Subject: Robotic total station for building layout

Hello,

We supply layout equipment to building contractors. We need a robotic total station: a motor-driven surveying instrument on a levelling base, which one person runs by radio from a handheld controller while walking the floor. We expect to sell 1,500 a year. It is a premium tool, so accuracy and reliability come before cost.

It must measure angles to 10 arc-seconds and distances from 1.5 to 80 m, with or without a prism, and find the prism by itself. Both axes must turn without end, at 45 degrees a second. The user must also be able to look through it, and to centre it over a mark on the floor. People will grab it and swing it by hand, powered or not, and that must do no harm.

It goes on standard 5/8-11 tripods, whose heads may be 5 degrees off level. The instrument must lift off its base and change places with our prism carriers. These stand on three 9 mm studs at 120 degrees on a 66 mm circle, each with a 5 mm neck from 4 to 6.5 mm below the seat. Their prisms are 196 mm above the seat, and the line of sight must pivot at that height.

Stowed, with the base on, it has to fit a case with 250 mm of width, 200 mm of depth and 450 mm of height. It may weigh 6.5 kg complete with battery. It will be snatched up by its handle, so allow for a pull of 160 N.

Sites are wet and dusty: IP55, from -20 to +50 °C. One charge must last 5 hours.

Regards

## Design

**What ten arc-seconds allows**

Ten arc-seconds is 3.9 mm at 80 m. Inside the instrument it is far less. With pan bearings 24 mm apart, 0.001 mm of play tips the head by 0.001/24 rad, or 9 arc-seconds. At a gear radius of 32 mm, 0.01 mm of backlash is 64 arc-seconds. So bearings, gears and feet must all run without play, and the angle must be read on the axis itself. The other load cases are 160 N on the handle and 7.5 rpm on each axis.

**A telescope between two uprights**

A single upright would leave one side open. But each side needs about 63 mm of depth for its share of drive, circle, boards and battery. Stacked on one side, these would reach some 160 mm from the pan axis and hang all their mass there. Two uprights share the work: tilt drive, motor board and battery on the left; tilt circle, level sensor and main board on the right. The width is 223 mm over the knobs.

The telescope turns right over. Its farthest point, the extended eyepiece, sweeps a radius of 88.6 mm. The handle's underside is therefore 91 mm above the tilt axis, and the highest screw below is 95 mm away.

**A base that cannot twist**

Plain footscrew tips in round sockets need clearance, and 0.01 mm at the 59 mm foot radius is 35 arc-seconds of twist. Instead each M8 x 0.75 footscrew stands on a 6 mm ball between two hard pins laid along a radius. Six contacts locate the base, and a 0.8 mm spring plate holds the feet down. Travel is 5 mm each way. Across two feet 102 mm apart that gives atan(10/102), or 5.6 degrees, in the worst direction.

A cam on the wing knob turns a plate into the studs' necks. A wave washer then pulls the instrument onto its seat with 120 N.

**The pan bearing, open down the middle**

The laser plummet must see the floor, so the 42CrMo4 journal is hollow, with a 12 mm bore and a glass at its foot. Ordinary ball bearings have play, so the head turns on a matched pair of angular contact bearings, 25 x 37 x 7 mm, back to back. Their spacers are ground to length together, and the clutch spring clamps the inner rings. The tilt axis has one such bearing in each upright, preloaded by a 60 N spring while the outer rings are bonded.

**Drives that hold still and still give way**

A direct motor on each axis would have no backlash, but it needs current whenever it holds a pointing, and lets go when the power fails. A single-start worm locks by itself: its lead angle is atan(0.4/8), or 2.9 degrees, below the friction angle of nearly 6 degrees at a coefficient of 0.1.

Fixed centres would leave backlash, so worm and motor ride on a swinging plate that a 6 N spring presses into mesh. The bronze wheels have 160 and 130 teeth, and a 4:1 belt makes the ratios 640 and 520. At 45 degrees a second the motors turn at 4,800 and 3,900 rpm. For 0.3 N m at the axis, with a worm efficiency of about 0.3, they give 0.3/(640 x 0.3) = 1.6 mN m in pan and 1.9 in tilt, against a rating of 6.8.

A hand must be able to swing the head, so each wheel is clamped between greased acetal washers. With 150 N, two faces, a mean radius of 15 mm and a friction of 0.1, it slips at 0.45 N m. The teeth then see 14 N in pan and 17 N in tilt.

Reading the motor's encoder would add the gear's errors, so each axis carries a 70 mm coded glass circle. A single head would turn 0.01 mm of eccentricity into 62 arc-seconds; two opposite heads cancel it.

**One line of sight for eye, laser and camera**

Separate optics side by side would look at different spots at 1.5 m. A beam splitter puts eyepiece, ranging laser, receiver and camera behind one 40 mm objective. With the focusing lens its focal length is 240 mm, which an 8 mm eyepiece turns into 30 times. An eye that resolves 60 arc-seconds could then see 2, but diffraction at the objective's 37 mm clear opening sets the limit: 1.22 x 0.00055/37 rad, or 3.7 arc-seconds.

A small wheel in the beams carries grey filters for strong echoes and a prism that leads the laser straight to the receiver, so drift is subtracted from each distance. A fan laser and receiver behind a window in the telescope's cover search for the prism.

**Castings, turned parts and mouldings**

Milling the frame from solid would start from a 130 x 137 x 220 mm block, over 10 kg of aluminium. At 1,500 a year, gravity die casting in A356 pays, and a sand core hollows the uprights to walls of 3.5 to 4.2 mm. That asks for 1 degree of draft and for bosses that are machined afterwards. Each axis's two seats are bored in line. Telescope body, base plate and tribrach body are cast too.

Bearing seats, hubs and optical mounts are turned, most of them with the faces that matter cut in one holding. Flat plates are laser cut, and some are bent. Covers, doors and panels are moulded in PC-ABS; handle shells and the footscrew, lock and latch knobs in PA6-GF30, for stiffness.

Foam gaskets 0.8 mm thick are squeezed to 0.5 mm, where pads beside the screws stop them. A V-ring seals the pan axis above a drained ledge.

**Power and leads**

The draw averages about 7 W. A 7.4 V, 5.8 Ah lithium-ion pack, of which 5.6 Ah is used, gives 7.4 x 5.6/7 = 5.9 hours. The battery turns with the head, so no lead crosses the pan axis. A cable loop at the telescope would limit its turns; a four-way slip ring on the hollow tilt axle does not. A harness crosses the frame's foot between the two large boards. The radio sits in the handle, on sprung contacts, away from the metal frame.

Motors, encoders, bearings, belts, lenses, lasers and level sensor are bought.

**Building and repairing it**

Tribrach and the handle's two halves are built on the bench. Journal and fixed base go together, then bearings, spacers and frame. Circle, shroud, wheel and clutch enter through the panel opening, and the pan drive comes in complete on its carrier. The finished telescope is held between the uprights while its axles are screwed in. Boards, covers and panels close the instrument, and the handle's halves are joined round the lock pins on its studs.

In service, unscrewing the fixed base from below bares the V-ring and leaves the bearings undisturbed. The handle comes off when two pins are pressed.

**Check against the brief**

- **Case:** met. Width is 223 mm, depth 166 mm with the telescope level, and height 405 mm with the feet fully extended and the antenna folded, against 250, 200 and 450.
- **Mass:** not shown yet. The estimate of 5.9 kg is only 9 % under the 6.5 allowed, so the pieces' masses must be added up and the first instrument weighed.
- **Interfaces:** met. The tilt axis is 196 mm above the seat; studs and 5/8-11 thread are as asked.
- **Levelling over 5 degrees:** met; the footscrews' travel is enough for 5.6.
- **Endless turning at 45 degrees a second:** met on both axes by the sums above, with the motors listed at 8,200 rpm.
- **Swinging by hand:** met by the sums above; the clutches slip while the worms are still in mesh. Wear is to be tested.
- **Looking through it:** met, at 30 times; the image is to be tested.
- **Centring over a mark:** met on tripods with a hollow centre screw; the plummet's path is open.
- **Handle pull of 160 N:** each stud's 3 mm neck takes 80/7.1 = 11 MPa, or 23 with the whole pull on one, against a yield of about 190. With the tripod held down, about 49 N of weight leaves 111 N on the lock, so a central pull stays just under its 120 N, by 9 N on an estimated weight. An off-centre one can open the seat on one side, with the studs still caught. The lock plate spring must be made stronger, and sized for that pull. The clutch spring's 150 N keeps the pan bearings clamped against about 120 N. About 34 N a foot reaches the thin spring plate, which can give and let the feet lift off their pins, so the level must be checked after a snatch. This stays open until the plate is thicker, or lifted by more than its 0.2 mm, for a preload above 34 N a foot. That plate and the moulded shells are to be tested.
- **Five hours:** met at room temperature, at 5.9; to be tested at -20 °C. There the pack must still give 7 x 5 = 35 of its 41 Wh, which ordinary lithium-ion cells seldom do, so it needs cells made for the cold or a larger pack.
- **Angles, distances, finding the prism, radio link, IP55 and temperature range:** to be tested.
- **Price:** not costed.

The weak spot is the sprung mesh. The tilt drive hangs under its wheel, and its weight takes about 1 N from the spring's 6. In its worse direction the tilt worm therefore starts to lift at about 0.24 N m, below the 0.3 N m the clutch carries. The plate's slots stop it after 0.32 mm, with more than half of the 0.7 mm tooth engagement left. Pointing is loose in that moment, so hard accelerations must be over before a reading is taken. That is no cure: to keep the worm seated until the clutch slips, the mesh spring must give about 0.45/0.24 x 5 + 1 = 10.4 N, and the worm's friction and wear must be worked out for it.

design.py (build123d, millimetres) builds the pieces and their assembly, and ends with product, the parts list, where each made piece names the folder of its shop programs. Its other words: bodies: what moves as one, the first standing still; joins: how the copies of a body hold; joints: a tree, each at 0 in the pose drawn; stops: copies that meet at the end of a range; loops: pins that close a linkage; couples: gears, screws, belts and cables; springs: their two ends; cables: drawn only; order: each copy with the way it comes from, and how far; show: about six seconds of the product at work; along: threaded on before the wire is fixed; bends: pressed aside as the other moves; yearly: how many are made in a year; spec: the ratings, loads, sizes and flows of such a product; drives: what moves each axis; tools: tool points with their payload. Part 1 of 5:

FILE: design.py
"""Robotic total station for construction layout: tribrach, alidade, telescope and radio handle."""

import math
from collections import namedtuple
from functools import cache

from build123d import *


Via = namedtuple("Via", "u v")  # in an outline: the point that an arc passes through
Tap = namedtuple("Tap", "at way d depth through", defaults=[False])  # a tapped hole
UP, DOWN, RIGHT, LEFT, BACK, FRONT = (0, 0, 1), (0, 0, -1), (1, 0, 0), (-1, 0, 0), (0, 1, 0), (0, -1, 0)
SIDES = (1, -1)
CUT = Mode.SUBTRACT


def polar(r, angle, z=None):
    point = (r * math.cos(math.radians(angle)), r * math.sin(math.radians(angle)))
    return point if z is None else (*point, z)


def corners(u, v):
    return [(a * u, b * v) for a in SIDES for b in SIDES]


# ---------------------------------------------------------------- general
PITCH = {2: 0.4, 2.5: 0.45, 3: 0.5, 4: 0.7, 5: 0.8}  # ISO metric coarse
CLEAR = {2: 2.4, 2.5: 2.9, 3: 3.4, 4: 4.5}  # ISO 273 medium
WALL = 2.4  # of mouldings
DRAFT = 1  # upright faces of castings and mouldings lean by this
PILOT = 1.8  # for 2.2 thread-forming screws
KNURL_FIT = 0.99  # a moulded bore against the knurl that is pressed into it
BOARD_T = 1.6
GASKET_T, GASKET_GAP, STOP_PAD_D = 0.8, 0.5, 4  # closed-cell EPDM, squeezed until a pad beside each screw meets the casting
GASKET_SINK = (GASKET_T - GASKET_GAP) / 2

# ---------------------------------------------------------------- tribrach
SEAT_Z = 44
AXIS_Z = SEAT_Z + 196  # the height of the family's prism carriers
TRIBRACH_TURN = -22
FOOT_R, FOOT_ANGLES, FOOT_TRAVEL = 59, (90, 210, 330), 5
PLATE_T, PLATE_TIP_R, PLATE_SIDE_R = 10, 69.5, 56.5
SOCKET_D, SOCKET_Z = 12, 6  # a footscrew can lean by 6 degrees in it
# Each footscrew stands on a ball between two hard pins that lie along a radius: six points locate the tribrach without play
BALL_D, BALL_SEAT_D, VEE_PIN_D, VEE_PIN_L, VEE_W, VEE_Z = 6, 5.98, 3, 8, 8, 3
VEE_PIN_Y, VEE_PIN_Z = (VEE_W - VEE_PIN_D) / 2, VEE_Z + VEE_PIN_D / 2
BALL_Z = VEE_PIN_Z + math.sqrt((BALL_D + VEE_PIN_D) ** 2 / 4 - VEE_PIN_Y**2)
SPRING_PLATE_T, FOOT_PRELOAD = 0.8, 0.2  # each footscrew's collar lifts its corner of the spring plate
TRIPOD_D, TRIPOD_PITCH = 15.875, 25.4 / 11  # 5/8-11 UNC, the tripod's centre screw
TRIPOD_SPIGOT_D, TRIPOD_SCREWS, TRIPOD_HEAD_Z = 30, [polar(21, a) for a in (30, 150, 270)], 4.5
TRIPOD_FLANGE_Z, TRIPOD_TOP = PLATE_T + SPRING_PLATE_T, 17
TRIPOD_NUT = ([(29.2, 0.5), (29.9, 0.85), (29.9, TRIPOD_FLANGE_Z), (62, TRIPOD_FLANGE_Z), (82, 11.4), (82, 12.4), (52, 13.6), (50, TRIPOD_TOP)],
              [(TRIPOD_D, 0.5), (TRIPOD_D, TRIPOD_TOP)])  # the flange's relieved rim lets the spring plate bend, and then stops it
BODY_Z, BODY_TOP, BODY_R, LOBE_R = 34, 54, 53, 12
DISH_D, DISH_UNDER_Z, WELL_R, HUB_R, PLUMB_D = 81, 39.8, 47, 16, 18
LEVEL_AT, LEVEL_D, LEVEL_H = polar(57, 186), 17, 8
LEVEL_POCKET_D, LEVEL_CUSHION, LEVEL_SCREWS = 17.5, 1.2, [polar(4.5, a) for a in (6, 126, 246)]  # three screws set the level against an O-ring
LEVEL_Z = BODY_TOP - LEVEL_H
FOOT_KNOB_D, FOOT_KNOB_Z, FOOT_KNOB_TOP, FOOT_WELL_Z, FOOT_KNURL_D = 32, 13, 26, 21.5, 8.4
FOOT_THREAD, FOOT_PITCH, FOOT_TOP = 8, 0.75, 47
FOOTSCREW = ([(8, 7), (11, 8.2), (11, PLATE_T + FOOT_PRELOAD), (FOOT_KNURL_D, PLATE_T + FOOT_PRELOAD), (FOOT_KNURL_D, FOOT_WELL_Z), (6.8, FOOT_WELL_Z), (6.8, 23.5),
              (FOOT_THREAD, 23.5), (FOOT_THREAD, 46.5), (7, FOOT_TOP)], [(6.4, 7), (BALL_SEAT_D, 7.3), (BALL_SEAT_D, BALL_Z + BALL_D / 2), (0, BALL_Z + BALL_D / 2)])
FOOT_TAP = Tap((0, 0, FOOT_TOP), DOWN, 4, 7)
NUT_SEAT_D, NUT_KNURL_D = 13, 11.06
FOOT_NUT = ([(15.4, 26.5), (16, 26.8), (16, BODY_Z), (12.96, BODY_Z), (12.96, 53), (12.4, BODY_TOP), (NUT_KNURL_D, BODY_TOP), (NUT_KNURL_D, 57.5), (10.7, 58)],
            [(FOOT_THREAD, 26.5), (FOOT_THREAD, FOOT_TOP - FOOT_TRAVEL), (9.4, FOOT_TOP - FOOT_TRAVEL), (9.4, 58)])
NUT_CAP = ([(13, BODY_TOP), (13, 59.4), (11.8, 60)], [(11.4, BODY_TOP), (11, 54.3), (11, 58.5), (0, 58.5)])
NUT_SCREW_Z, NUT_SCREW_L = 40, 4  # a set screw in each lobe bears on the nut
NUT_TAPS = [Tap(polar(FOOT_R + LOBE_R + 0.6, a, NUT_SCREW_Z), polar(-1, a, 0), 3, 6.6, True) for a in FOOT_ANGLES]
STUD_R, STUD_ANGLES, STUD_HOLE = 33, (90, 210, 330), 9.2  # three notched studs at 120 degrees
LOCK_Z, LOCK_T, LOCK_R, LOCK_TURN = 37.5, 2, 41, 8
# The lock plate climbs 0.3 on the studs' heads, against a wave washer that then pulls the instrument onto its seat with 120 N
LOCK_HUB_Z, LOCK_RECESS_D, LOCK_RECESS_Z = LOCK_Z - 0.3, 42.4, 41
STUD_TOP, STUD_SLOT = 51.5, (1.5, 1.2)
STUD = ([(6, 34.1), (9, 35.6), (9, LOCK_Z - 0.5), (7, LOCK_Z), (5, LOCK_Z), (5, 40), (9, 40), (9, SEAT_Z), (3.8, SEAT_Z), (3.8, 45.4), (5, 45.4), (5, STUD_TOP - 0.5), (4, STUD_TOP)], [])
LOCK_TAPS = [Tap(polar(12.5, a, LOCK_HUB_Z), UP, 3, SEAT_Z - LOCK_HUB_Z, True) for a in (30, 150, 270)]
CAM_Z, CAM_D, CAM_RUN_D, CAM_THROW, CAM_PIN_D, CAM_KNURL_D = 33, 9.2, 9.15, 3, 3, 6
CAM_BOSS = (45, 53, 16, 26)  # from and to in radius, width, underside
FORK_Y, FORK_W, FORK_Z = -40, 11, 27.5
CLIP_AT = CAM_BOSS[0] - 0.8
LOCK_CAM = ([(CAM_RUN_D, 39), (CAM_RUN_D, CLIP_AT), (6, CLIP_AT), (6, CAM_BOSS[0]), (CAM_RUN_D, CAM_BOSS[0]), (CAM_RUN_D, 52), (CAM_KNURL_D, 52), (CAM_KNURL_D, 61.5), (5.2, 62)], [])
CAM_FACE, CAM_FLAT = 43.1, (56, 2)  # the crank's face; where the knob's flat begins, and its height
LOCK_KNOB = (26, 11, 53.9, 64)  # wide, high, from and to in radius
LOCK_KNOB_HOLE = (7.5, 3)  # in its face: off centre, and across

# ---------------------------------------------------------------- pan bearing
BASE_FLOOR_Z, LEDGE_Z, FRAME_Z, FLOOR_Z, BOWL_D, FLANGE_D, FLANGE_TOP = 51, 63, 70, 76, 57.6, 45, 55
# A greased V-ring on the bush runs on the base's ledge, which is left unpainted; what comes in under the frame leaves by three drains outside it
FIXED_BASE = ([(79.4, SEAT_Z), (80.8, 44.7), (80.8, 54.3), (88, 57), (93, 64), (93, FRAME_Z - 0.5)],
              [(20, SEAT_Z), (20, BASE_FLOOR_Z), (BOWL_D, BASE_FLOOR_Z), (BOWL_D, 55), (59, 56), (59, LEDGE_Z), (88, LEDGE_Z), (88, FRAME_Z - 0.5)])
DRAINS, DRAIN_D, V_RING_D = [polar(42.5, a) for a in (30, 150, 270)], 2, 60
# Each axis runs in two angular contact ball bearings 71805. Those of the pan axis are a matched pair, which has its preload when both spacers are clamped
RACE_BORE, RACE_D, RACE_H, RACE_SEAT_D, RACE_SLIP_D, RACE_HOUSING_D, RACE_SHOULDER_D = 25, 37, 7, 25.006, 24.995, 37.02, 28.4  # the pressed seat is k5, the sliding one h5
STEP_D, HUB_SEAT_D, JOURNAL_PILOT_D, FLAT_R = 22, 21.97, 19.97, 10
RING_THREAD, RING_PITCH = 20, 1
WINDOW_SEAT_Z = 47  # a glass closes the journal under the plummet
HUB_Z, HUB_H, HUB_D, COLLAR_H = 87, 16, 38, 6
PAN_RACES = LOWER_RACE_Z, UPPER_RACE_Z = 56, HUB_Z - RACE_H  # back to back; the two spacers between them are ground to length together
JOURNAL_STEP_Z = HUB_Z - 0.3  # it stays clear of the hub, so that the clutch spring clamps both inner rings and their spacer
# Each clutch runs greased. Its spring is set to about 150 N, at which it slips at 0.45 N m; the ring nut has travel in hand for that, and a set screw locks it
FRICTION_T, WHEEL_T, PRESSURE_T, WAVE_H, RING_NUT_T, NUT_TAKE_UP, AXLE_TIP = 1, 4, 1.2, 1.4, 5, 0.7, 7.5
CLUTCH_H = 2 * FRICTION_T + WHEEL_T + PRESSURE_T + WAVE_H
PAN_STEP_Z = HUB_Z + HUB_H + CLUTCH_H - NUT_TAKE_UP


def axle_end(start, step):
    """The step that carries hub and clutch, the relief and the ring nut's thread."""
    return [(HUB_SEAT_D, start), (HUB_SEAT_D, step - 0.3), (21.4, step), (18.4, step), (18.4, step + 1.6), (RING_THREAD, step + 1.6), (RING_THREAD, step + AXLE_TIP - 0.7), (18.6, step + AXLE_TIP)]


PAN_JOURNAL = ([(19.2, 45), (JOURNAL_PILOT_D, 45.4), (JOURNAL_PILOT_D, BASE_FLOOR_Z), (FLANGE_D, BASE_FLOOR_Z), (FLANGE_D, FLANGE_TOP), (RACE_SHOULDER_D, FLANGE_TOP), (RACE_SHOULDER_D, LOWER_RACE_Z),
                (RACE_SEAT_D, LOWER_RACE_Z), (RACE_SEAT_D, LOWER_RACE_Z + RACE_H), (RACE_SLIP_D, LOWER_RACE_Z + RACE_H + 0.5), (RACE_SLIP_D, JOURNAL_STEP_Z - 0.5), (24, JOURNAL_STEP_Z),
                *axle_end(JOURNAL_STEP_Z, PAN_STEP_Z)], [(13, 45), (13, WINDOW_SEAT_Z), (12, WINDOW_SEAT_Z), (12, PAN_STEP_Z + AXLE_TIP)])
# The base is screwed to the journal from below. Taken off, it bares the V-ring and the bush's screws, and the bearings stay as they are
JOURNAL_SCREWS, JOURNAL_HEAD_D, JOURNAL_HEAD_Z = [polar(18.5, a) for a in (30, 150, 270)], 6, 47.2
JOURNAL_TAPS = [Tap((*p, BASE_FLOOR_Z), UP, 3, FLANGE_TOP - BASE_FLOOR_Z, True) for p in JOURNAL_SCREWS]
BUSH_PILOT_D, BUSH_FLANGE_Z, BUSH_SCREWS = 44, 64, [polar(26, a) for a in (45, 135, 225, 315)]
PAN_BUSH = ([(BUSH_PILOT_D, 56.2), (BUSH_PILOT_D, BUSH_FLANGE_Z), (V_RING_D - 1, BUSH_FLANGE_Z), (V_RING_D, 64.5), (V_RING_D, FRAME_Z), (43.98, FRAME_Z), (43.98, FLOOR_Z), (42, 77), (42, HUB_Z + 1)],
            [(37.8, 56.2), (RACE_HOUSING_D, 56.6), (RACE_HOUSING_D, HUB_Z), (34, HUB_Z), (34, HUB_Z + 1)])
SPACER_Z = (LOWER_RACE_Z + RACE_H, UPPER_RACE_Z)
PAN_SPACER, PAN_INNER_SPACER = ([[(d, z) for z in SPACER_Z] for d in sizes] for sizes in ((36.9, 33), (RACE_SHOULDER_D, RACE_BORE + 0.05)))
CIRCLE_D, CIRCLE_BORE, CIRCLE_Z, CIRCLE_T = 70, 30, 1.6, 2.4
CIRCLE_HUB = ([(29.2, 0), (29.9, 0.35), (29.9, CIRCLE_Z + CIRCLE_T), (HUB_D, CIRCLE_Z + CIRCLE_T), (HUB_D, HUB_H)], [(22.6, 0), (STEP_D, 0.3), (STEP_D, HUB_H)])
CLUTCH_COLLAR = ([(HUB_D, 0), (HUB_D, COLLAR_H)], [(22.6, 0), (STEP_D, 0.3), (STEP_D, COLLAR_H)])
HUB_TAP, COLLAR_TAP = (Tap((HUB_D / 2, 0, z), LEFT, 3, 8.5, True) for z in (10, COLLAR_H / 2))
RING_NUT = ([(32, 0), (32, RING_NUT_T - 0.5), (31, RING_NUT_T)], [(RING_THREAD, 0), (RING_THREAD, RING_NUT_T)])
SPANNER_R, SPANNER_D, SPANNER_DEPTH = 13, 2.5, 2.5
RING_NUT_TAP = Tap((0, -RING_NUT[0][0][0] / 2, RING_NUT_T / 2), BACK, 3, 6.5, True)
HEAD_R, HEAD_SCREW, HEAD_SIZE, HEAD_GAP = 33, 8, (22, 10, 6), 0.6  # read heads
# Each pan head is screwed to a carrier on the bench. The carrier is set on a milled pad, through two holes in the roof
HEAD_CARRIER, CARRIER_SCREW, ACCESS_D = (36, 12.5, HUB_Z + CIRCLE_Z - HEAD_GAP - HEAD_SIZE[2] - FLOOR_Z), (14, 36.5), 6
CARRIER_SCREWS, CARRIER_Y = corners(*CARRIER_SCREW), HEAD_R - HEAD_SIZE[1] / 2
CARRIER_END = CARRIER_Y + HEAD_CARRIER[1]
# A shroud covers the pan circle and both its heads, and keeps the worm's grease and dust from them. Each head's lead leaves by a slot, in which the shroud's screw sits too
SHROUD_T, SHROUD_DRAFT, SHROUD_Z, SHROUD_TOP, SHROUD_SLOT, SHROUD_SCREW_Z = 1.2, 0.5, HUB_Z + CIRCLE_Z + CIRCLE_T + 0.5, 94, (2.6, 11.5), 3
SHROUD_D, SHROUD_BAY = CIRCLE_D + 1.2, (HEAD_CARRIER[0] + 1.2, 2 * CARRIER_END + 0.1)
# The plummet's head sits in a short land, and four set screws swing its beam onto the pan axis
LID_SEAT_D, LID_D, LID_Z, LID_TOP, LID_SCREWS = 30, 44, 141, 143, [polar(18.5, a) for a in (90, 210, 330)]
PLUMMET_D, PLUMMET_TOP, SLEEVE_D, ADJUSTER_Z, ADJUSTER_ANGLES = 10, 134, 18, 125.5, (45, 135, 225, 315)
PLUMMET_LID = ([(SLEEVE_D, 123), (SLEEVE_D, 137), (29.2, 137), (29.96, 137.4), (29.96, LID_Z), (LID_D, LID_Z), (LID_D, 142.3), (42.6, LID_TOP)],
               [(11.2, 123), (11.2, 132.5), (10.05, 133), (10.05, PLUMMET_TOP), (0, PLUMMET_TOP)])
ADJUSTER_TAPS = [Tap(polar(SLEEVE_D / 2, a, ADJUSTER_Z), polar(-1, a, 0), 2.5, 3.8, True) for a in ADJUSTER_ANGLES]
PLUMMET_WIRE = (131, 4)  # height and size of the grommet's hole

# ---------------------------------------------------------------- worm drives
# A drive's own axes: x along the worm, y away from the wheel, z away from the frame.
MODULE, PAN_TEETH, TILT_TEETH, WORM_PD, BACKLASH = 0.4, 160, 130, 8, 0.01
WORM_TIP_D, WORM_ROOT_D = 8.6, 6.8  # short at the tip and deep at the root, so that the sprung worm stays on both flanks as they wear
WORM_LEAD = math.pi * MODULE
LEAD_ANGLE = math.degrees(math.atan(MODULE / WORM_PD))
WORM_HALF, BEARING_U, BEARING_W, BEARING_D = 5, 13, 4, 9  # ball bearings 684
BLOCK_U, BLOCK_V, BLOCK_BACK, BLOCK_TOP, BLOCK_END = BEARING_U + BEARING_W, (-5.8, 10.5), 5.5, 9.5, -30.5
# Worm and pivot each run in two of these bearings, in a blind bore. A wave spring of 26 N on its floor, more than the worm's thrust, presses them against a keeper or the plate
BEARING_SEAT_D, SPRING_SEAT_D, BEARING_SPRING = BEARING_D + 0.02, 8.8, (7.1, 8.7, 0.2, 1)  # the spring's inside, outside, thickness and fitted height
BORE_FLOOR = BEARING_SPRING[3]
KEEPER, KEEPER_T, KEEPER_HOLE, KEEPER_SCREWS = (11, 19), 0.8, 7, [(0, 7.3), (0, -7.3)]
WORM_SEAT_D = 4.006  # k5
WORM = ([(3.4, -17.5), (WORM_SEAT_D, -17.2), (WORM_SEAT_D, -BEARING_U), (5.4, -BEARING_U), (5.4, -WORM_HALF), (WORM_TIP_D, -WORM_HALF), (WORM_TIP_D, WORM_HALF), (5.4, WORM_HALF),
         (5.4, BEARING_U), (WORM_SEAT_D, BEARING_U), (WORM_SEAT_D, 17.5), (3.98, 18), (3.98, 28.7), (3.4, 29)], [])
WORM_FLAT = (19, 1.6)
DRIVE_SEAT_W, PLATE_LIFT, DRIVE_PLATE_T = -14, 0.2, 1.5  # the plate hangs on the pivot's bearings, clear of its seats and of the shoulder screws' heads
DRIVE_PLATE_W = DRIVE_SEAT_W + PLATE_LIFT
BLOCK_FOOT = DRIVE_PLATE_W + DRIVE_PLATE_T
BLOCK_SCREWS = [(-9, 8), (9, 8)]
BELT_PITCH, BELT_TEETH, BELT_W, BELT_U, BIG_TEETH, SMALL_TEETH = 2.032, 55, 3.2, 26.6, 40, 10  # MXL
MOTOR_V, MOTOR_U, MOTOR_D, MOTOR_L, MOTOR_SCREW, BELT_TAKE_UP = 28.85, 19, 22, 26, 6, 0.5
PIVOT, GUIDE, ANCHOR, SPRING_POST = (-24, 0), (0, 14.5), (-13, 24), (-27, 24)
# A spring of 6 N seats the worm in the wheel. The plate can swing out by only half the teeth's depth, so the clutch slips before they jump
MESH_LIFT, MESH_WEAR, SHOULDER_D, SHOULDER_H, GROOVE_D, SPRING_W = 0.5, 1, 4, DRIVE_PLATE_T + 2 * PLATE_LIFT, 3.4, -9
SCREW_TIP, SCREW_SLOT = [(2.4, -4.6), (3, -4.3), (3, -1), (2.3, -1), (2.3, 0)], (1, 1)


def grooved_head(under, groove):
    """The mesh spring's hook lies in the groove."""
    return [(6, under), (6, groove - 0.5), (GROOVE_D, groove - 0.5), (GROOVE_D, groove + 0.5), (6, groove + 0.5), (6, groove + 2.2), (5.4, groove + 2.5)]


SHOULDER_SCREW = ([*SCREW_TIP, (SHOULDER_D, 0), (SHOULDER_D, SHOULDER_H), *grooved_head(SHOULDER_H, SPRING_W - DRIVE_SEAT_W)], [])
POST_SCREW = ([*SCREW_TIP, *grooved_head(0, SPRING_W - BLOCK_FOOT)], [])
# The pivot post is screwed into its seat, and clamps the lower inner ring onto a foot. Heights are from the seat
PIVOT_FOOT_H, PIVOT_LIP_D = BLOCK_FOOT - DRIVE_SEAT_W, 6
PIVOT_RACES = LOWER_PIVOT, UPPER_PIVOT = PIVOT_FOOT_H, 17
PIVOT_POST = ([(2.4, -5.2), (3, -4.9), (3, -0.4), (2.3, -0.4), (2.3, 0.6), (3.4, 0.6), (WORM_SEAT_D, 0.9), (WORM_SEAT_D, LOWER_PIVOT + BEARING_W), (5.4, LOWER_PIVOT + BEARING_W),
               (5.4, UPPER_PIVOT), (WORM_SEAT_D, UPPER_PIVOT), (WORM_SEAT_D, UPPER_PIVOT + BEARING_W), (3.8, UPPER_PIVOT + BEARING_W + 0.4), (3.8, BLOCK_TOP - DRIVE_SEAT_W)], [])
PIVOT_FOOT = ([(5.6, 0), (5.6, PIVOT_FOOT_H)], [(4.1, 0), (4.1, PIVOT_FOOT_H)])
MESH_SPRING = (0.6, 4.7, ANCHOR[0] - SPRING_POST[0] + GROOVE_D)  # wire, outside, fitted length inside the hooks
PAN_WORM_X, PAN_WORM_Z = (PAN_TEETH * MODULE + WORM_PD) / 2, HUB_Z + HUB_H + FRICTION_T + WHEEL_T / 2
# The pan drive is built on a carrier, which stands in a milled step of two pillars and is screwed to them from the side
DRIVE_CARRIER_X, DRIVE_CARRIER_Z, PILLAR_X, PILLAR_TOP, PILLAR_W = (47.5, 63.5), (80, PAN_WORM_Z + DRIVE_SEAT_W), (40, 51.5), 88, 6.5
PILLAR_SCREWS = [(-5, 84), (7, 84)]

# ---------------------------------------------------------------- alidade
SEAM_X, GAP_X, GAP_Z, GAP_R, TOP_Z, ROOM_X, ROOF_Z = 65, 35.3, 141.7, 3, 290, 39.5, 137.5
SIDE = [(38, 210), Via(44, 238), (31.5, 269), (26, TOP_Z)]  # half depth and height of an upright, from the bulge up
FRAME_WALL, BOSS_X, BOSS_D, FLOOR_T, FLOOR_PAD_D, TOP_PAD_T = 3.5, 45, 8, 3, 52, 8.5
WEDGE_X, TUNNEL_X, PANEL_SLOPE, PANEL_CENTRE = 61.5, 57.5, 19, (0, -62.3, 107.6)
PANEL_SIZE, PANEL_T, PANEL_SCREWS, PANEL_HEAD = (125, 74), 6, corners(57.5, 32.5), 2.6
PANEL = Plane(PANEL_CENTRE, RIGHT, (0, *polar(1, 180 - PANEL_SLOPE)))
PANELS = [Location(PANEL), Rot(0, 0, 180) * Location(PANEL)]
FOIL_SIZE, FOIL_R, FOIL_T = (97, 52), 5, 0.3
PANEL_RIB = (104, 1.5, 16, 29)  # length, thickness, depth and place of two ribs that keep the long edges on the gasket
PANEL_BEVEL, BLANK_LINE_X = (3, 26), 36  # the key panel's ends are bevelled between the screws: depth and half length
KEYS, KEY_D, KEY_BOARD_Z = [(-34, -1.5), (0.5, -1.5), (37, -1.5), (37, 15)], 13.4, -8
KEY_FOOT_Z = KEY_BOARD_Z - 0.7  # the board squeezes each skirt against the panel
BAR_LIGHTS, BAR_SIZE, DOT_LIGHTS, DOT_D = [(-34, 15), (0.5, 15)], (9, 2), [(26, -1.5), (26, 15)], 3
KEY_BOARD_SCREWS = [(-46, 19), (-46, -19), (15, 20), (-16, -19), (45, -19)]
COVER_X, BAND_W, BULGE_X, BULGE_TAPER = SEAM_X + GASKET_GAP, 3, 86, 5.5
# z, half depth at the seam, x and half depth of the edge, x and half width of the shield
COVER_ROWS = [(66, 37.5, 88, 28, 89.5, 2), (98, 37.5, 91.5, 29, 95, 18.5), (130, 37.5, 94.5, 30, 97.3, 26), (162, 37.5, 95.5, 30, 98, 27.5),
              (194, 37.5, 95.3, 29, 97.3, 26.5), (226, 36.5, 93.5, 26.5, 95.2, 24.3), (260, 32.3, 89.7, 23.3, 91.3, 21.3), (294, 24.3, 84.3, 18.8, 85.8, 17)]
END_SCREWS, COVER_HEAD_X, COVER_BOSS_D = [(0, 285), (0, 75)], 68, 8.8
EDGE_SCREWS = [(31, 174.5), (-31, 174.5)]  # they clear the tilt belt, so their notches run further along the cover's edge
END_PADS, EDGE_PADS, PANEL_PADS = [(0, 286.6), (0, 73.4)], [(32.6, 174.5), (-32.6, 174.5)], corners(58.8, 33.6)
TILT_KNOB, PAN_KNOB, KNOB_SEAT_X, ENCODER_X = (-16, 193), (23.5, 89), 98.4, 95  # in their covers' own axes
KNOB_D, KNOB_H = 31, 12.8
BATTERY_DOOR, DOOR_GAP = [(-20.5, 81), (26, 81), (26, 120), (20.5, 120), (20.5, 161), (-20.5, 161)], 0.3
# A soft rubber lip (30 Shore A) stands out of a rebate in the battery door's edge, and folds over as the door goes in
SEAL_IN, SEAL_ROOT, SEAL_REACH = 1.7, 0.9, 0.3  # from the opening's edge: the rebate and the lip's root inside it, and the free lip's tip beyond it
SEAL_DEPTH = (1.4, 1.8, 2.7)  # under the skin: the rebate, and the lip's two faces
# A tray that is bonded into the right cover closes it behind the card door, and is screwed to the frame at mid-span
TRAY_X, TRAY_Z, TRAY_SHELF_X, TRAY_Y, TRAY_WALL, TRAY_SCREWS = (76, 83.4), (104.2, 233), 79.7, 29.5, 2, [(26, 198), (-26, 198)]
TRAY_DRAIN, TRAY_DRAIN_D = (-14, 107), 1.5
# Only the card holder and the USB socket show in the tray's well; one foam frame seals it to the board, another to the door
CARD_WELL, CARD_WELL_Z, FOAM_W, FOAM_T, FOAM_GAP = (22, 33), 176, 2.5, 1.5, 1
SNAP_X, SNAP_Z, SNAP_W, SNAP_ROOT_X = 86.3, 223.8, 8, 92.8  # the card door's snap arm
CARD_DOOR_X, CARD_DOOR_Z = (80, 87.5), (114, 206, 228)
BATTERY_SEATS, CARD_SEATS = [(81, 1, 87.8), (161, -1, 94.4)], [(114, 1, 93), (228, -1, 91.4)]  # edge, way into the opening, x
BATTERY_LATCH_Z, CARD_LATCH_Z, LATCH_SEAT_X, CATCH_X, CAM_REACH = 122, 132, 98.8, 91, 24
LATCH_PEG_R, LATCH_PEG_D, LATCH_PEG_H, LATCH_PEG_ANGLE, LATCH_TURN = 8.3, 2, 1, 45, 90  # a peg under the knob stops it, shut and open
SPEAKER_AT, SPEAKER_D, SPEAKER_X = (-2, 95), 15, 90
BATTERY_SIZE, BOX_X, BATTERY_X, BATTERY_Z = (38, 70, 37), 43, 48.5, 121
BOX_SCREWS, BOX_H, BOX_FLANGE = [(12, 149), (-12, 149), (0, 92)], 36, 5.3
# A tray that is bonded into the left cover closes it behind the battery door, and a foam frame seals it to the box's flange: the open door bares only the battery's well
BAY_FOAM_T, BAY_FOAM_GAP, BAY_Z, BAY_PLAY = 3, 2, (76.5, 166.5), 1.2
BAY_X = BOX_X + BOX_H + BAY_FOAM_GAP
SEAT_BORE, SEAT_PAD_X, SEAT_PAD_D, SEAT_SCREWS = 42, 41, 55, [polar(24, a) for a in (90, 210, 330)]
AXLE_X, AXLE_FLANGE_D, AXLE_PILOT_D, AXLE_FLANGE_X, AXLE_STEP_X, AXLE_BORE = 30, 39, 38.98, 34.5, 50, 10
TILT_RACE_X, SEAT_FLANGE_X, SEAT_LIP_X, TILT_SHIM = 35.5, 43.5, 44, (36.5, 31, 1.5)  # behind the outer rings: a spacer on the circle's side, and on the other a spring that preloads the pair
TILT_STEP_X = AXLE_STEP_X + COLLAR_H + CLUTCH_H - NUT_TAKE_UP
AXLE_END_X = TILT_STEP_X + AXLE_TIP
AXLE_SCREWS, AXLE_HEAD_X = [polar(15.8, a) for a in (45, 135, 225, 315)], 31.8
TILT_AXLE = ([(38.2, AXLE_X), (AXLE_PILOT_D, AXLE_X + 0.4), (AXLE_PILOT_D, AXLE_FLANGE_X), (RACE_SHOULDER_D, AXLE_FLANGE_X), (RACE_SHOULDER_D, TILT_RACE_X), (RACE_SEAT_D, TILT_RACE_X),
              (RACE_SEAT_D, TILT_RACE_X + RACE_H), (RACE_SLIP_D, TILT_RACE_X + RACE_H + 0.5), (RACE_SLIP_D, AXLE_STEP_X - 0.5), (24, AXLE_STEP_X),
              *axle_end(AXLE_STEP_X, TILT_STEP_X)], [(AXLE_BORE, AXLE_X), (AXLE_BORE, AXLE_END_X)])
TILT_SEAT = ([(41.5, 33.6), (41.98, 34), (41.98, SEAT_PAD_X), (54, SEAT_PAD_X), (54, SEAT_FLANGE_X), (41, SEAT_FLANGE_X), (41, 46)],
             [(39.6, 33.6), (39.6, 35.1), (37.8, 35.1), (RACE_HOUSING_D, TILT_RACE_X), (RACE_HOUSING_D, SEAT_LIP_X), (30, SEAT_LIP_X), (30, 46)])
PAN_DRIVE = Location(Plane((PAN_WORM_X, 0, PAN_WORM_Z), FRONT, UP))
TILT_DRIVE = Location(Plane((-BOSS_X + DRIVE_SEAT_W, 0, AXIS_Z - (TILT_TEETH * MODULE + WORM_PD) / 2), BACK, LEFT))
DRIVES = (PAN_DRIVE, TILT_DRIVE)
BOARD_X, MAIN_POSTS, MOTOR_POSTS = 75, [(18, 275), (-18, 275), (18, 150), (-18, 150)], [(33, 242), (-33, 242), (0, 272.5)]
HARNESS_Y, MOTOR_LEAD_Y, HARNESS_Z, SADDLE_X = -28, 30, 127, 34.5  # where leads cross the foot, over the pan drive
SENSOR_Z, SENSOR_SCREWS, SENSOR_DOWELS = 175, [(19, 185), (-19, 185), (0, 151)], [(19, 163), (-19, 163)]
DOWEL_D, DOWEL_L, DOWEL_DEPTH, DOWEL_SLIDE = 3, 8, 5, 0.3  # the second dowel stands in a slot of the sensor's flange

# ---------------------------------------------------------------- telescope: its origin is where the axes meet, the objective looks along +y
SCOPE_TILT = -360 / TILT_TEETH
SCOPE = (33, 60, 29)  # half width, length and height of the body
SCOPE_ROOM, SCOPE_PAD_X, SHELF_Z, SHELF_Y, POST_Z = (28.5, 53), 24, -14, -6, -27
SCOPE_SCREWS, SCOPE_POSTS, PORTS, PORT_BORE = corners(29, 55.8), [(19, 44), (-19, 44), (19, -1), (-19, -1)], (30, 6), 12.6
SPOT_FACE_D, SPOT_FACE_X = 44, 32.5  # each side is faced where the tilt seat's nose passes it
SCOPE_PADS = corners(30.1, 56.8)
# Laser and receiver are shifted on a deck under the ports until they lie on the cross-hairs, then bonded
DECK, DECK_T, DECK_MID, OPTIC_D, LASER_L, RECEIVER_L, STANDOFF_L = (46, 53), 2, 21.5, 10, 14, 20, 22
DECK_Z = POST_Z - DECK_T
# The objective's focus lies 30.5 beyond the splitter at the rear ports, where camera and receiver reach to it, and 46.8 beyond it for the narrow beams at the front ones.
# There a concave lens on the splitter has its own focus in the same place, so that the beams of laser and emitter leave the objective parallel
CAMERA_H, EMITTER_H, MATCH_D, MATCH_RADII, MATCH_T = 35, 12, 6, (0, 23.8), 1
# A wheel crosses both beams, at four stations 45 degrees apart. At three the laser passes a hole, and the echo a clear or a grey glass.
# At the fourth a prism leads the laser straight into the receiver, so that every distance is the difference of two phases from one diode
FILTER_Y, FILTER_R = sum(PORTS) / 2, (PORTS[0] - PORTS[1]) / 2
FILTER_WHEEL = ([(5, DECK_Z + 0.8), (5, POST_Z + 1), (34, POST_Z + 1), (34, POST_Z + 2.5)], [(2, DECK_Z + 0.8), (2, POST_Z + 2.5)])
STEPPER_SHAFT = ([(2, DECK_Z - 10), (2, DECK_Z + 1), (2.04, DECK_Z + 1), (2.04, POST_Z + 2.3)], [])  # its end is knurled
FILTER_TOP, FILTER_D, FILTER_T, FILTER_HOLE, BEAM_HOLE = FILTER_WHEEL[0][-1][1], 8, 1, 7, 4
FILTER_ANGLES, PRISM_ANGLE, PRISM_SIDE = (270, 315, 0), 45, 5
FILTERS, BEAM_HOLES = [polar(FILTER_R, a) for a in FILTER_ANGLES], [polar(-FILTER_R, a) for a in (*FILTER_ANGLES, PRISM_ANGLE, PRISM_ANGLE + 180)]
STEPPER_D, STEPPER_L, STEPPER_PILOT_D, STEPPER_EAR_T, STEPPER_SCREWS = 10, 12, 6, 1.5, [(s * 7.5, FILTER_Y) for s in SIDES]
HOOD_Z, HOOD_LIP, HOOD_TOP, HOOD_CROSS = SCOPE[2] + GASKET_GAP, 34, 65, ((32, 50), (25.5, 58.5))
WINDOW_Y, WINDOW_Z, WINDOW_SIZE = 57.3, 48, (44, 22)
SIGHT_L, SIGHT_D, SIGHT_H, SIGHT_SCREWS = 44, 9, 6.5, [(10, 12), (10, -12)]
# The lenses, in the light's order: radii (positive with the centre toward the eye) and thicknesses. Objective and doublet make f 85, with the focusing lens f 240,
# and with the eyepiece of f 8 that is 30 times. The blur is under 2 arc-seconds from 10 m to infinity, and 0.05 mm at 1.5 m. Each lens is centred on a collimator and bonded
OBJECTIVE_Y, LENS_D, LENS_CLEAR, LENS_GAP = 69, 40, 37, 0.5  # the front vertex
OBJECTIVE_RADII, OBJECTIVE_T = (84, -148), (5,)  # S-FPL51
DOUBLET_RADII, DOUBLET_T = (105, -75.5, -980), (7.5, 2.5)  # S-FPL51 and N-KZFS8
FOCUSING_RADII, FOCUSING_T, FOCUSING_D, FOCUSING_Z = (-31, -17.5, 37), (2.5, 1.2), 14, 13.5  # N-SF6 and N-BK7; its vertex lies 10.45 behind the axes for infinity, 16.6 for 1.5 m
DOUBLET_Y = OBJECTIVE_Y - sum(OBJECTIVE_T) - LENS_GAP


def sag(radius, d):
    """How far a lens's face lies behind its vertex at this diameter; a radius of 0 is flat."""
    return radius and radius - math.copysign(math.sqrt(radius**2 - d**2 / 4), radius)


LENS_RING_Y, SPACER_FRONT, SPACER_BACK, LENS_Y = (y - sag(r, LENS_CLEAR) for y, r in (
    (OBJECTIVE_Y, OBJECTIVE_RADII[0]), (DOUBLET_Y + LENS_GAP, OBJECTIVE_RADII[1]), (DOUBLET_Y, DOUBLET_RADII[0]), (DOUBLET_Y - sum(DOUBLET_T), DOUBLET_RADII[2])))
CELL_SEAT_D, LENS_THREAD, LENS_THREAD_Y = 46, 42, (68.2, 72)
OBJECTIVE_CELL = ([(45.2, 52), (45.98, 52.4), (45.98, SCOPE[1]), (57.5, SCOPE[1]), (57.5, 76.5), (55.5, 78)],
                  [(LENS_CLEAR, 52), (LENS_CLEAR, LENS_Y), (40.06, LENS_Y), (40.06, 66.4), (LENS_THREAD, 66.4), (LENS_THREAD, LENS_THREAD_Y[1]), (44, LENS_THREAD_Y[1]), (52, 78)])
LENS_RING = ([(40.6, LENS_RING_Y), (40.6, LENS_THREAD_Y[0]), (LENS_THREAD, LENS_THREAD_Y[0]), (LENS_THREAD, 71.8)], [(LENS_CLEAR, LENS_RING_Y), (LENS_CLEAR, 71.8)])
LENS_SPACER = ([(LENS_D, SPACER_BACK), (LENS_D, SPACER_FRONT)], [(LENS_CLEAR, SPACER_BACK), (LENS_CLEAR, SPACER_FRONT)])
SPLITTER = (28, 48, 18)  # side, length and middle
RANGE_BOARD_Z = DECK_Z - STANDOFF_L
SEARCH_Y, SEARCH_T, SEARCH_PORTS = 52, 1.5, [(12, 10), (-8, 18)]  # x and diameter of fan laser and receiver
# The eyepiece end, measured from the axes toward the eye
TUBE_THREAD, TUBE_END_THREAD, TUBE_END_PITCH, EYE_THREAD, EYE_PITCH = 24, 20, 0.5, 14, 0.75
FOCUS_THREAD, FOCUS_PITCH, FOCUS_TRAVEL, FOCUS_PIN = 34, 1.5, 3.5, 67.1
RETICLE_Z, RETICLE_TOP, TUBE_END = 73.5, 75, 79.9  # the reticle is turned upright on its shoulder and bonded once the tube is screwed home
EYEPIECE_TUBE = ([(21.6, 16), (22.4, 16.4), (22.4, 53), (TUBE_THREAD, 53.8), (TUBE_THREAD, 58.4), (22.4, 58.4), (22.4, SCOPE[1]), (31, SCOPE[1]), (31, 61.5),
                  (23.95, 61.5), (23.95, 76), (19.2, 76), (19.2, 76.8), (TUBE_END_THREAD, 76.8), (TUBE_END_THREAD, 79), (19.2, 79.4), (19.2, TUBE_END)],
                 [(18.8, 16), (18, 16.4), (18, RETICLE_Z - 1), (10.5, RETICLE_Z - 1), (10.5, RETICLE_Z), (12, RETICLE_Z), (12, RETICLE_TOP), (EYE_THREAD, RETICLE_TOP), (EYE_THREAD, TUBE_END)])
FOCUS_TUBE = ([(17.95, 12.4), (17.95, 68.5), (17.2, 68.9)], [(14.1, 12.4), (14.1, 62), (11, 62), (11, 68.9)])
FOCUS_FLAT, FOCUS_POCKET, FOCUS_SPRING = 7.9, (24, 61), (4, 0.15)  # a wave strip on one flat presses the tube onto the two edges of the other
FOCUS_NUT = ([(FOCUS_THREAD, FOCUS_PIN - 2), (FOCUS_THREAD, FOCUS_PIN + 2)], [(24.05, FOCUS_PIN - 2), (24.05, FOCUS_PIN + 2)])
FOCUS_SLEEVE = ([(38, 60.1), (38, 72.5), (37.4, 73), (31, 75.9)], [(FOCUS_THREAD, 60.1), (FOCUS_THREAD, 71.2), (34.2, 71.2), (34.2, 72.8), (30, 72.8), (30, 74), (24, 74), (24, 75.9)])
FOCUS_SLOT = 2.1
GRIP_D, GRIP_FROM, GRIP_TO, GRIP_MOUTH = 57, 61, 76, 35
# The eyepiece turns against an O-ring in the collar's lip, which stops it 9 dioptres each way
COLLAR_LIP, EYE_ROOM, EYE_NECK, EYE_NECK_TOP = (80, 82.2), 0.6, 11.2, 86
EYE_SHOULDER, DIOPTRE_Z = COLLAR_LIP[0] - EYE_ROOM, COLLAR_LIP[1] + EYE_ROOM
EYEPIECE_COLLAR = ([(27, 76), (27, 81.4), (25, COLLAR_LIP[1])],
                   [(TUBE_END_THREAD, 76), (TUBE_END_THREAD, COLLAR_LIP[0]), (11.3, COLLAR_LIP[0]), (11.3, 80.45), (12.8, 80.45), (12.8, 81.75), (11.3, 81.75), (11.3, COLLAR_LIP[1])])
EYEPIECE = ([(13, 76.3), (EYE_THREAD, 76.8), (EYE_THREAD, EYE_SHOULDER), (EYE_NECK, EYE_SHOULDER), (EYE_NECK, 85.5), (10.6, EYE_NECK_TOP)], [(8.1, 76.3), (8.1, 85), (6, 85), (6, EYE_NECK_TOP)])
DIOPTRE_RING = ([(21, DIOPTRE_Z), (21, 86.7), (19.4, 87.5)], [(11.25, DIOPTRE_Z), (11.25, EYE_NECK_TOP), (6, EYE_NECK_TOP), (6, 86.3), (9, 87.5)])

# ---------------------------------------------------------------- radio handle
HANDLE_TOP, HANDLE_WALL, HANDLE_DRAFT, HANDLE_EDGE = 400, 2.2, 1.5, 4.5
HANDLE = [(49, 331, 2), (49, 313), (43.5, 306), (43.5, TOP_Z), (88, TOP_Z), (66, HANDLE_TOP, 6)]
HANDLE_DEPTH = [(25, TOP_Z - 10), Via(19.5, 350), (10, HANDLE_TOP + 10)]
GRIP_WINDOW, HUMP_Z = [(26, 352), (47, 352, 3), (47, 384.5, 3)], 356
BAR_X, BAR_Z, BAR_FRONT, BAR_REAR = 73, (331.4, 351.6), 33.5, 25
HANDLE_SCREWS, HANDLE_HEAD = [(s * x, z) for x, z in [(51, 298), (70, 311.5), (60, 360)] for s in SIDES], 3
BUTTON, BUTTON_D, BUTTON_TRAVEL, BUTTON_STOP, BUTTON_SEAT = (59.7, 303.5), 10, 4, 19.5, 20.5
HANDLE_STUD_Y, STUD_SLOT_W, STUD_HEAD_Y = -7, 7.2, 0.1  # the head's underside is this far above the lock pin's axis
CONTACT_AT, CONTACT_D, CONTACT_SEAL_D = (56, 10), 8, 14  # a foam ring seals round the contacts
KEY_PEG_AT, KEY_PEG_D, KEY_PEG_L, KEY_PEG_H = (-53, 2.1), 4, 10, 3  # it keys the handle, and closes the way to the clutch collar's set screw
BAR_MARK_D, BAR_MARK_Z, CENTRE_MARK_D = 4, 344, 2
HANDLE_STUD = ([(3.2, 283), (4, 283.4), (4, 288.6), (3, 288.6), (3, TOP_Z), (7, TOP_Z), (7, 296), (3, 297.5), (3, BUTTON[1] + STUD_HEAD_Y), (6, BUTTON[1] + STUD_HEAD_Y), (6, 304.8), (4, 305.8)], [])
HANDLE_STUD_FLATS = (6, 293)  # across, and from this height up
# Each lock pin wedges under its stud's head and draws the handle down onto its flat soles; it has travel in hand for wear
WEDGE_ANGLE, WEDGE_AT, WEDGE_SPARE, PIN_SINK = 8, 4.5, 1.5, 0.12  # the pin lies on the floor of its bores, this far below their axis
PIN_COLLAR = BUTTON_STOP - WEDGE_SPARE
LOCK_PIN = ([(9.4, -12), (BUTTON_D, -11.7), (BUTTON_D, PIN_COLLAR - 1.5), (12, PIN_COLLAR - 1.5), (12, PIN_COLLAR), (BUTTON_D, PIN_COLLAR), (BUTTON_D, 26.4), (8.4, 27.5)],
            [(6.5, -12), (6.5, -1), (0, -1)])
KEYHOLE, PIN_FLAT = (6.4, 3.3), (4.3, 1.5)  # the flat's height and end: it keeps the keyhole upright while the handle is off
LOCK_SPRING = (0.8, 6, BUTTON_SEAT - 1)
PIN_GLAND_D, PIN_GLAND_L, PIN_WASHER_T = 11.6, 1.4, 0.5  # each pin slides in a greased O-ring, which a bonded washer keeps in the front shell's boss
PIN_GLAND = BUTTON_STOP + PIN_WASHER_T
STATUS_LIGHTS, STATUS_Z, STATUS_LED_Y = (51, 56, 61, 66), 345, -26
RADIO_Z, RADIO_RIB_X = 336.5, 36
ANTENNA_AT, ANTENNA_ANGLE, ANTENNA_L, ANTENNA_W, ANTENNA_T = (-59, 341.5), 65.5, 123, 20, 7
RADIATOR = (106, 16.8, 0.8, 65.4)  # length, width, thickness and middle
ANTENNA_Y = BAR_REAR + 0.3
# An O-ring seals the pivot in the shell's wall, and a rubber plug seals the lead in the pivot
ANTENNA_BORE, ANTENNA_GROOVE_D, ANTENNA_GROOVE = 2.4, 4.5, (-2.05, -0.75)
ANTENNA_LEAD_IN = (6.6, 0.8, 20)  # mouth, length and angle of the cone that leads the O-ring into the wall
ANTENNA_PIVOT = ([(5.3, -5.4), (5.9, -5.1), (5.9, -4.3), (5, -4.3), (5, -3.55), (5.9, -3.55), (5.9, ANTENNA_GROOVE[0]), *[(ANTENNA_GROOVE_D, z) for z in ANTENNA_GROOVE], (5.9, ANTENNA_GROOVE[1]),
                  (5.9, 3.7), (5.3, 4)], [(ANTENNA_BORE, -5.4), (ANTENNA_BORE, 4)])


# ================================================================ features that many pieces share
def outline(points, plane=Plane.XY, inset=0):
    """A sketch through (u, v) corners. A third number rounds the corner, a Via bends the side into an arc."""
    with BuildSketch() as sketch:
        with BuildLine():
            for before, point, after in zip(points[-1:] + points, points, points[1:] + points[:1]):
                if isinstance(point, Via):
                    ThreePointArc(before[:2], tuple(point), after[:2])
                elif not isinstance(after, Via):
                    Line(point[:2], after[:2])
        make_face()
        for u, v, radius in [p for p in points if len(p) == 3]:
            fillet(sketch.vertices().sort_by_distance((u, v, 0))[0], radius)
        if inset:
            offset(amount=-inset, kind=Kind.INTERSECTION)
    return plane * sketch.sketch


def both_sides(half):
    """An outline's right half and its mirror image."""
    return half + [Via(-p.u, p.v) if isinstance(p, Via) else (-p[0], *p[1:]) for p in reversed(half)]


def oblong(width, height, radius=0, at=(0, 0)):
    return [(at[0] + a * width / 2, at[1] + b * height / 2, radius)[:3 if radius else 2] for a, b in ((1, -1), (1, 1), (-1, 1), (-1, -1))]


def slot(a, b, width):
    along = (Vector(*b) - Vector(*a)).normalized() * width / 2
    side, a, b = Vector(-along.Y, along.X), Vector(*a), Vector(*b)
    return [(p.X, p.Y) if k % 3 != 1 else Via(p.X, p.Y) for k, p in enumerate((a + side, a - along, a - side, b - side, b + along, b + side))]


def arc_slot(r, start, end, width):
    outer, inner, middle = r + width / 2, r - width / 2, (start + end) / 2
    cap = lambda angle, way: Via(*(a + b for a, b in zip(polar(r, angle), polar(way * width / 2, angle + 90))))
    return [polar(outer, start), Via(*polar(outer, middle)), polar(outer, end), cap(end, 1), polar(inner, end), Via(*polar(inner, middle)), polar(inner, start), cap(start, -1)]


def rod(at, way, d, length, draft=0):
    """A round feature that narrows by its draft on the way."""
    plane = Plane(at, z_dir=way)
    return Solid.make_cone(d / 2, d / 2 - length * math.tan(math.radians(draft)), length, plane) if draft else Solid.make_cylinder(d / 2, length, plane)


def block(x, y, z):
    (x0, x1), (y0, y1), (z0, z1) = sorted(x), sorted(y), sorted(z)
    return Solid.make_box(x1 - x0, y1 - y0, z1 - z0, Plane((x0, y0, z0)))

def spin(outside, inside=(), mode=Mode.ADD):
    """Revolves an outside and an inside profile, each of (diameter, z) from the bottom up."""
    low, high, inside = outside[0][1], outside[-1][1], list(inside)
    inside = [(0, low)] * (not inside or inside[0][1] > low) + inside + [(0, high)] * (not inside or inside[-1][1] < high)
    revolve(outline([(d / 2, z) for d, z in outside + inside[::-1]], Plane.XZ), Axis.Z, mode=mode)


def tap_holes(taps):
    """Threads at their major diameter; a blind one is drilled two pitches deeper."""
    add([rod(Vector(t.at) - Vector(t.way) * 0.2, t.way, t.d, t.depth + 0.2) for t in taps], mode=CUT)
    if blind := [t for t in taps if not t.through]:
        add([rod(t.at, t.way, t.d - PITCH[t.d], t.depth + 2 * PITCH[t.d]) for t in blind], mode=CUT)


def drill_holes(points, d, z0, z1):
    add([rod((*p, z0), UP, d, z1 - z0) for p in points], mode=CUT)


def flutes(d, z, count, width, length, draft=DRAFT):
    """Grip flutes round a drafted rim."""
    add([rod(polar(d / 2 + width / 8, 360 * (k + 0.5) / count, z - 1), UP, width, length + 2, -draft) for k in range(count)], mode=CUT)


def pilot_holes(points, mouth, floor):
    """Cored for thread-forming screws."""
    add([rod((*p, mouth), (0, 0, floor - mouth), PILOT, abs(floor - mouth), 0.6) for p in points], mode=CUT)


def spot(place, point=(0, 0, 0)):
    return tuple((place * Pos(point)).position)


def heading(place, way=UP):
    return tuple(Vector(spot(place, way)) - Vector(spot(place)))


def facing(at, way, across=None):
    return Location(Plane(origin=at, x_dir=across, z_dir=way))


def turned(profile, taps=()):
    with BuildPart() as piece:
        spin(*profile)
        if taps:
            tap_holes(taps)
    return piece.part


def flat(points, thickness, holes=(), windows=(), z=0):
    """A piece of one thickness: its outline, round holes as (centre, d), and other cut-outs."""
    with BuildPart() as piece:
        with BuildSketch(Plane.XY.offset(z)):
            add(outline(points))
            for centre, d in holes:
                with Locations(centre):
                    Circle(d / 2, mode=CUT)
            for window in windows:
                add(outline(window), mode=CUT)
        extrude(amount=thickness)
    return piece.part


def d_shape(d, flat_at):
    """A circle with a flat toward +v."""
    u = math.sqrt(d * d / 4 - flat_at**2)
    return [(u, flat_at), (-u, flat_at), Via(0, -d / 2)]


def sector(inner, outer, middle):
    """An eighth of an octagonal ring."""
    return [polar(r, middle + side * 22.5) for r, side in ((outer, -1), (outer, 1), (inner, 1), (inner, -1))]


def disc(d):
    return [(d / 2, 0), Via(0, d / 2), (-d / 2, 0), Via(0, -d / 2)]


# ================================================================ tribrach
FEET = [polar(FOOT_R, a) for a in FOOT_ANGLES]
STUDS = [polar(STUD_R, a) for a in STUD_ANGLES]
VEES = [[polar(FOOT_R + s * VEE_PIN_L / 2, a) for s in SIDES] for a in FOOT_ANGLES]
LEVEL_HOLES = [(LEVEL_AT[0] + x, LEVEL_AT[1] + y) for x, y in LEVEL_SCREWS]


def plate_outline(less=0):
    tip, side = PLATE_TIP_R - less, PLATE_SIDE_R - less
    return [p for a in FOOT_ANGLES for p in (polar(tip, a - 8), Via(*polar(tip + 1, a)), polar(tip, a + 8), Via(*polar(side, a + 60)))]


def base_plate_casting(stock=0):
    with BuildPart() as plate:
        extrude(outline(plate_outline(), Plane.XY.offset(-stock)), PLATE_T + 2 * stock, taper=2)
    return plate.part


def make_base_plate():
    with BuildPart() as plate:
        add(base_plate_casting())
        drill_holes([(0, 0)], TRIPOD_SPIGOT_D, 0, PLATE_T)
        drill_holes(FEET, SOCKET_D, SOCKET_Z, PLATE_T)
        for ends in VEES:
            extrude(outline(slot(*ends, VEE_W), Plane.XY.offset(VEE_Z)), PLATE_T, mode=CUT)
        drill_holes(TRIPOD_SCREWS, CLEAR[4], 0, PLATE_T)
        drill_holes(TRIPOD_SCREWS, 8, 0, TRIPOD_HEAD_Z)
    return plate.part


def make_spring_plate():
    holes = [((0, 0), TRIPOD_SPIGOT_D + 0.3), *[(p, FOOT_KNURL_D + 1) for p in FEET], *[(p, CLEAR[4]) for p in TRIPOD_SCREWS]]
    return flat(plate_outline(2), SPRING_PLATE_T, holes, z=PLATE_T)


TRIPOD_TAPS = [Tap((*p, TRIPOD_FLANGE_Z), UP, 4, TRIPOD_TOP - TRIPOD_FLANGE_Z, True) for p in TRIPOD_SCREWS]


def make_tripod_nut():
    return turned(TRIPOD_NUT, TRIPOD_TAPS)


def make_footscrew():
    return turned(FOOTSCREW, [FOOT_TAP])


def make_footscrew_knob():
    with BuildPart() as knob:
        low, top, well = FOOT_KNOB_Z, FOOT_KNOB_TOP, FOOT_WELL_Z
        spin([(FOOT_KNOB_D, low), (FOOT_KNOB_D - 0.4, top - 1.5), (FOOT_KNOB_D - 4, top)], [(FOOT_KNURL_D * KNURL_FIT, low), (FOOT_KNURL_D * KNURL_FIT, well), (16.6, well), (16.8, top)])
        spin([(26.8, low), (26.4, top - 2.2)], [(12.4, low), (12.7, well - 2), (20.6, well - 2), (20.9, top - 2.2)], CUT)
        flutes(FOOT_KNOB_D, low, 32, 1.8, top - low)
    return knob.part


def make_footscrew_nut():
    return turned(FOOT_NUT)


def make_nut_cap():
    return turned(NUT_CAP)


# The round body, a lobe for each of two footscrews, and a wide one for the third and the level
TRIBRACH_LOBES = [disc(2 * BODY_R),
                  *[[polar(45, a - 32), polar(FOOT_R + 6, a - 9), Via(*polar(FOOT_R + LOBE_R, a)), polar(FOOT_R + 6, a + 9), polar(45, a + 32)] for a in FOOT_ANGLES[::2]],
                  [polar(45, 160), (*polar(72, 176), 10), (*polar(74.5, 216), 11), polar(45, 242)]]


def tribrach_casting(stock=0):
    near, far, width, under = CAM_BOSS
    with BuildPart() as body:
        for lobe in TRIBRACH_LOBES:
            extrude(outline(lobe, Plane.XY.offset(BODY_Z)), BODY_TOP - BODY_Z, taper=DRAFT)
        spin([(2 * WELL_R, BODY_Z), (2 * WELL_R - 0.6, DISH_UNDER_Z)], mode=CUT)
        add(rod((0, 0, DISH_UNDER_Z), DOWN, 2 * (HUB_R + stock), DISH_UNDER_Z - LOCK_HUB_Z + stock, 3 * bool(stock)))
        if stock:
            add(rod((0, 0, DISH_UNDER_Z), DOWN, 2 * near - 1.5, stock, 10))
        extrude(outline(oblong(width, far - near - 0.6, 1.5, (0, -(near + far - 0.6) / 2)), Plane.XY.offset(DISH_UNDER_Z)), under - DISH_UNDER_Z, taper=DRAFT)
        add(rod((0, 0, BODY_TOP), DOWN, DISH_D - 2 * stock, BODY_TOP - SEAT_Z - stock, 2 * bool(stock)), mode=CUT)
    return body.part


def make_tribrach_body():
    with BuildPart() as body:
        add(tribrach_casting())
        drill_holes([(0, 0)], PLUMB_D, BODY_Z, BODY_TOP)
        spin([(LOCK_RECESS_D, DISH_UNDER_Z), (LOCK_RECESS_D, LOCK_RECESS_Z)], [(2 * HUB_R, DISH_UNDER_Z), (2 * HUB_R, LOCK_RECESS_Z)], CUT)
        drill_holes(FEET, NUT_SEAT_D, BODY_Z, BODY_TOP)
        drill_holes(STUDS, STUD_HOLE, BODY_Z, BODY_TOP)
        drill_holes([LEVEL_AT], LEVEL_POCKET_D, LEVEL_Z - LEVEL_CUSHION, BODY_TOP)
        drill_holes(LEVEL_HOLES, CLEAR[2], BODY_Z, LEVEL_Z)
        add(rod((0, -BODY_R - 1, CAM_Z), BACK, CAM_D, 10), mode=CUT)
        tap_holes(LOCK_TAPS + NUT_TAPS)
    return body.part


def keyhole(angle):
    """A stud's head passes the wide end; the narrow end holds it by the neck."""
    neck, head = polar(STUD_R, angle), polar(STUD_R, angle - LOCK_TURN)
    return [slot(neck, head, 5.4), slot(head, polar(STUD_R, angle - LOCK_TURN - 0.5), 9.7)]


def make_lock_plate():
    pin, bend = -CAM_THROW, LOCK_T
    with BuildPart() as plate:
        rim = [(pin + FORK_W / 2, FORK_Y + bend), (pin + FORK_W / 2, -33), (14, -33), polar(LOCK_R, -65), Via(0, LOCK_R), polar(LOCK_R, 243), (-14, -33), (pin - FORK_W / 2, -33), (pin - FORK_W / 2, FORK_Y + bend)]
        add(flat(rim, LOCK_T, [((0, 0), 2 * HUB_R + 0.3)], [part for a in STUD_ANGLES for part in keyhole(a)], LOCK_Z))
        fork = [(FORK_Y + bend, LOCK_Z), Via(FORK_Y + bend * 0.2929, LOCK_Z - bend * 0.2929), (FORK_Y, LOCK_Z - bend), (FORK_Y, FORK_Z), (FORK_Y - LOCK_T, FORK_Z),
                (FORK_Y - LOCK_T, LOCK_Z - bend), Via(FORK_Y + bend - 2 * bend * 0.7071, LOCK_Z - bend + 2 * bend * 0.7071), (FORK_Y + bend, LOCK_Z + LOCK_T)]
        extrude(outline(fork, Plane.YZ.offset(pin)), FORK_W / 2, both=True)
        add(block((pin - 1.75, pin + 1.75), (FORK_Y + 0.1, FORK_Y - 3), (FORK_Z, CAM_Z + CAM_PIN_D / 2 + 0.06)), mode=CUT)  # the pin stops under its end, locked and open
    return plate.part


def make_lock_cam():
    with BuildPart() as cam:
        spin(*LOCK_CAM)
        drill_holes([(0, 0)], 11, 38, CAM_FACE)
        add(rod((-CAM_THROW, 0, LOCK_CAM[0][0][1]), UP, CAM_PIN_D, 5))
        add(block((-4, 4), (CAM_FLAT[1], 4), (CAM_FLAT[0], 63)), mode=CUT)
    return cam.part
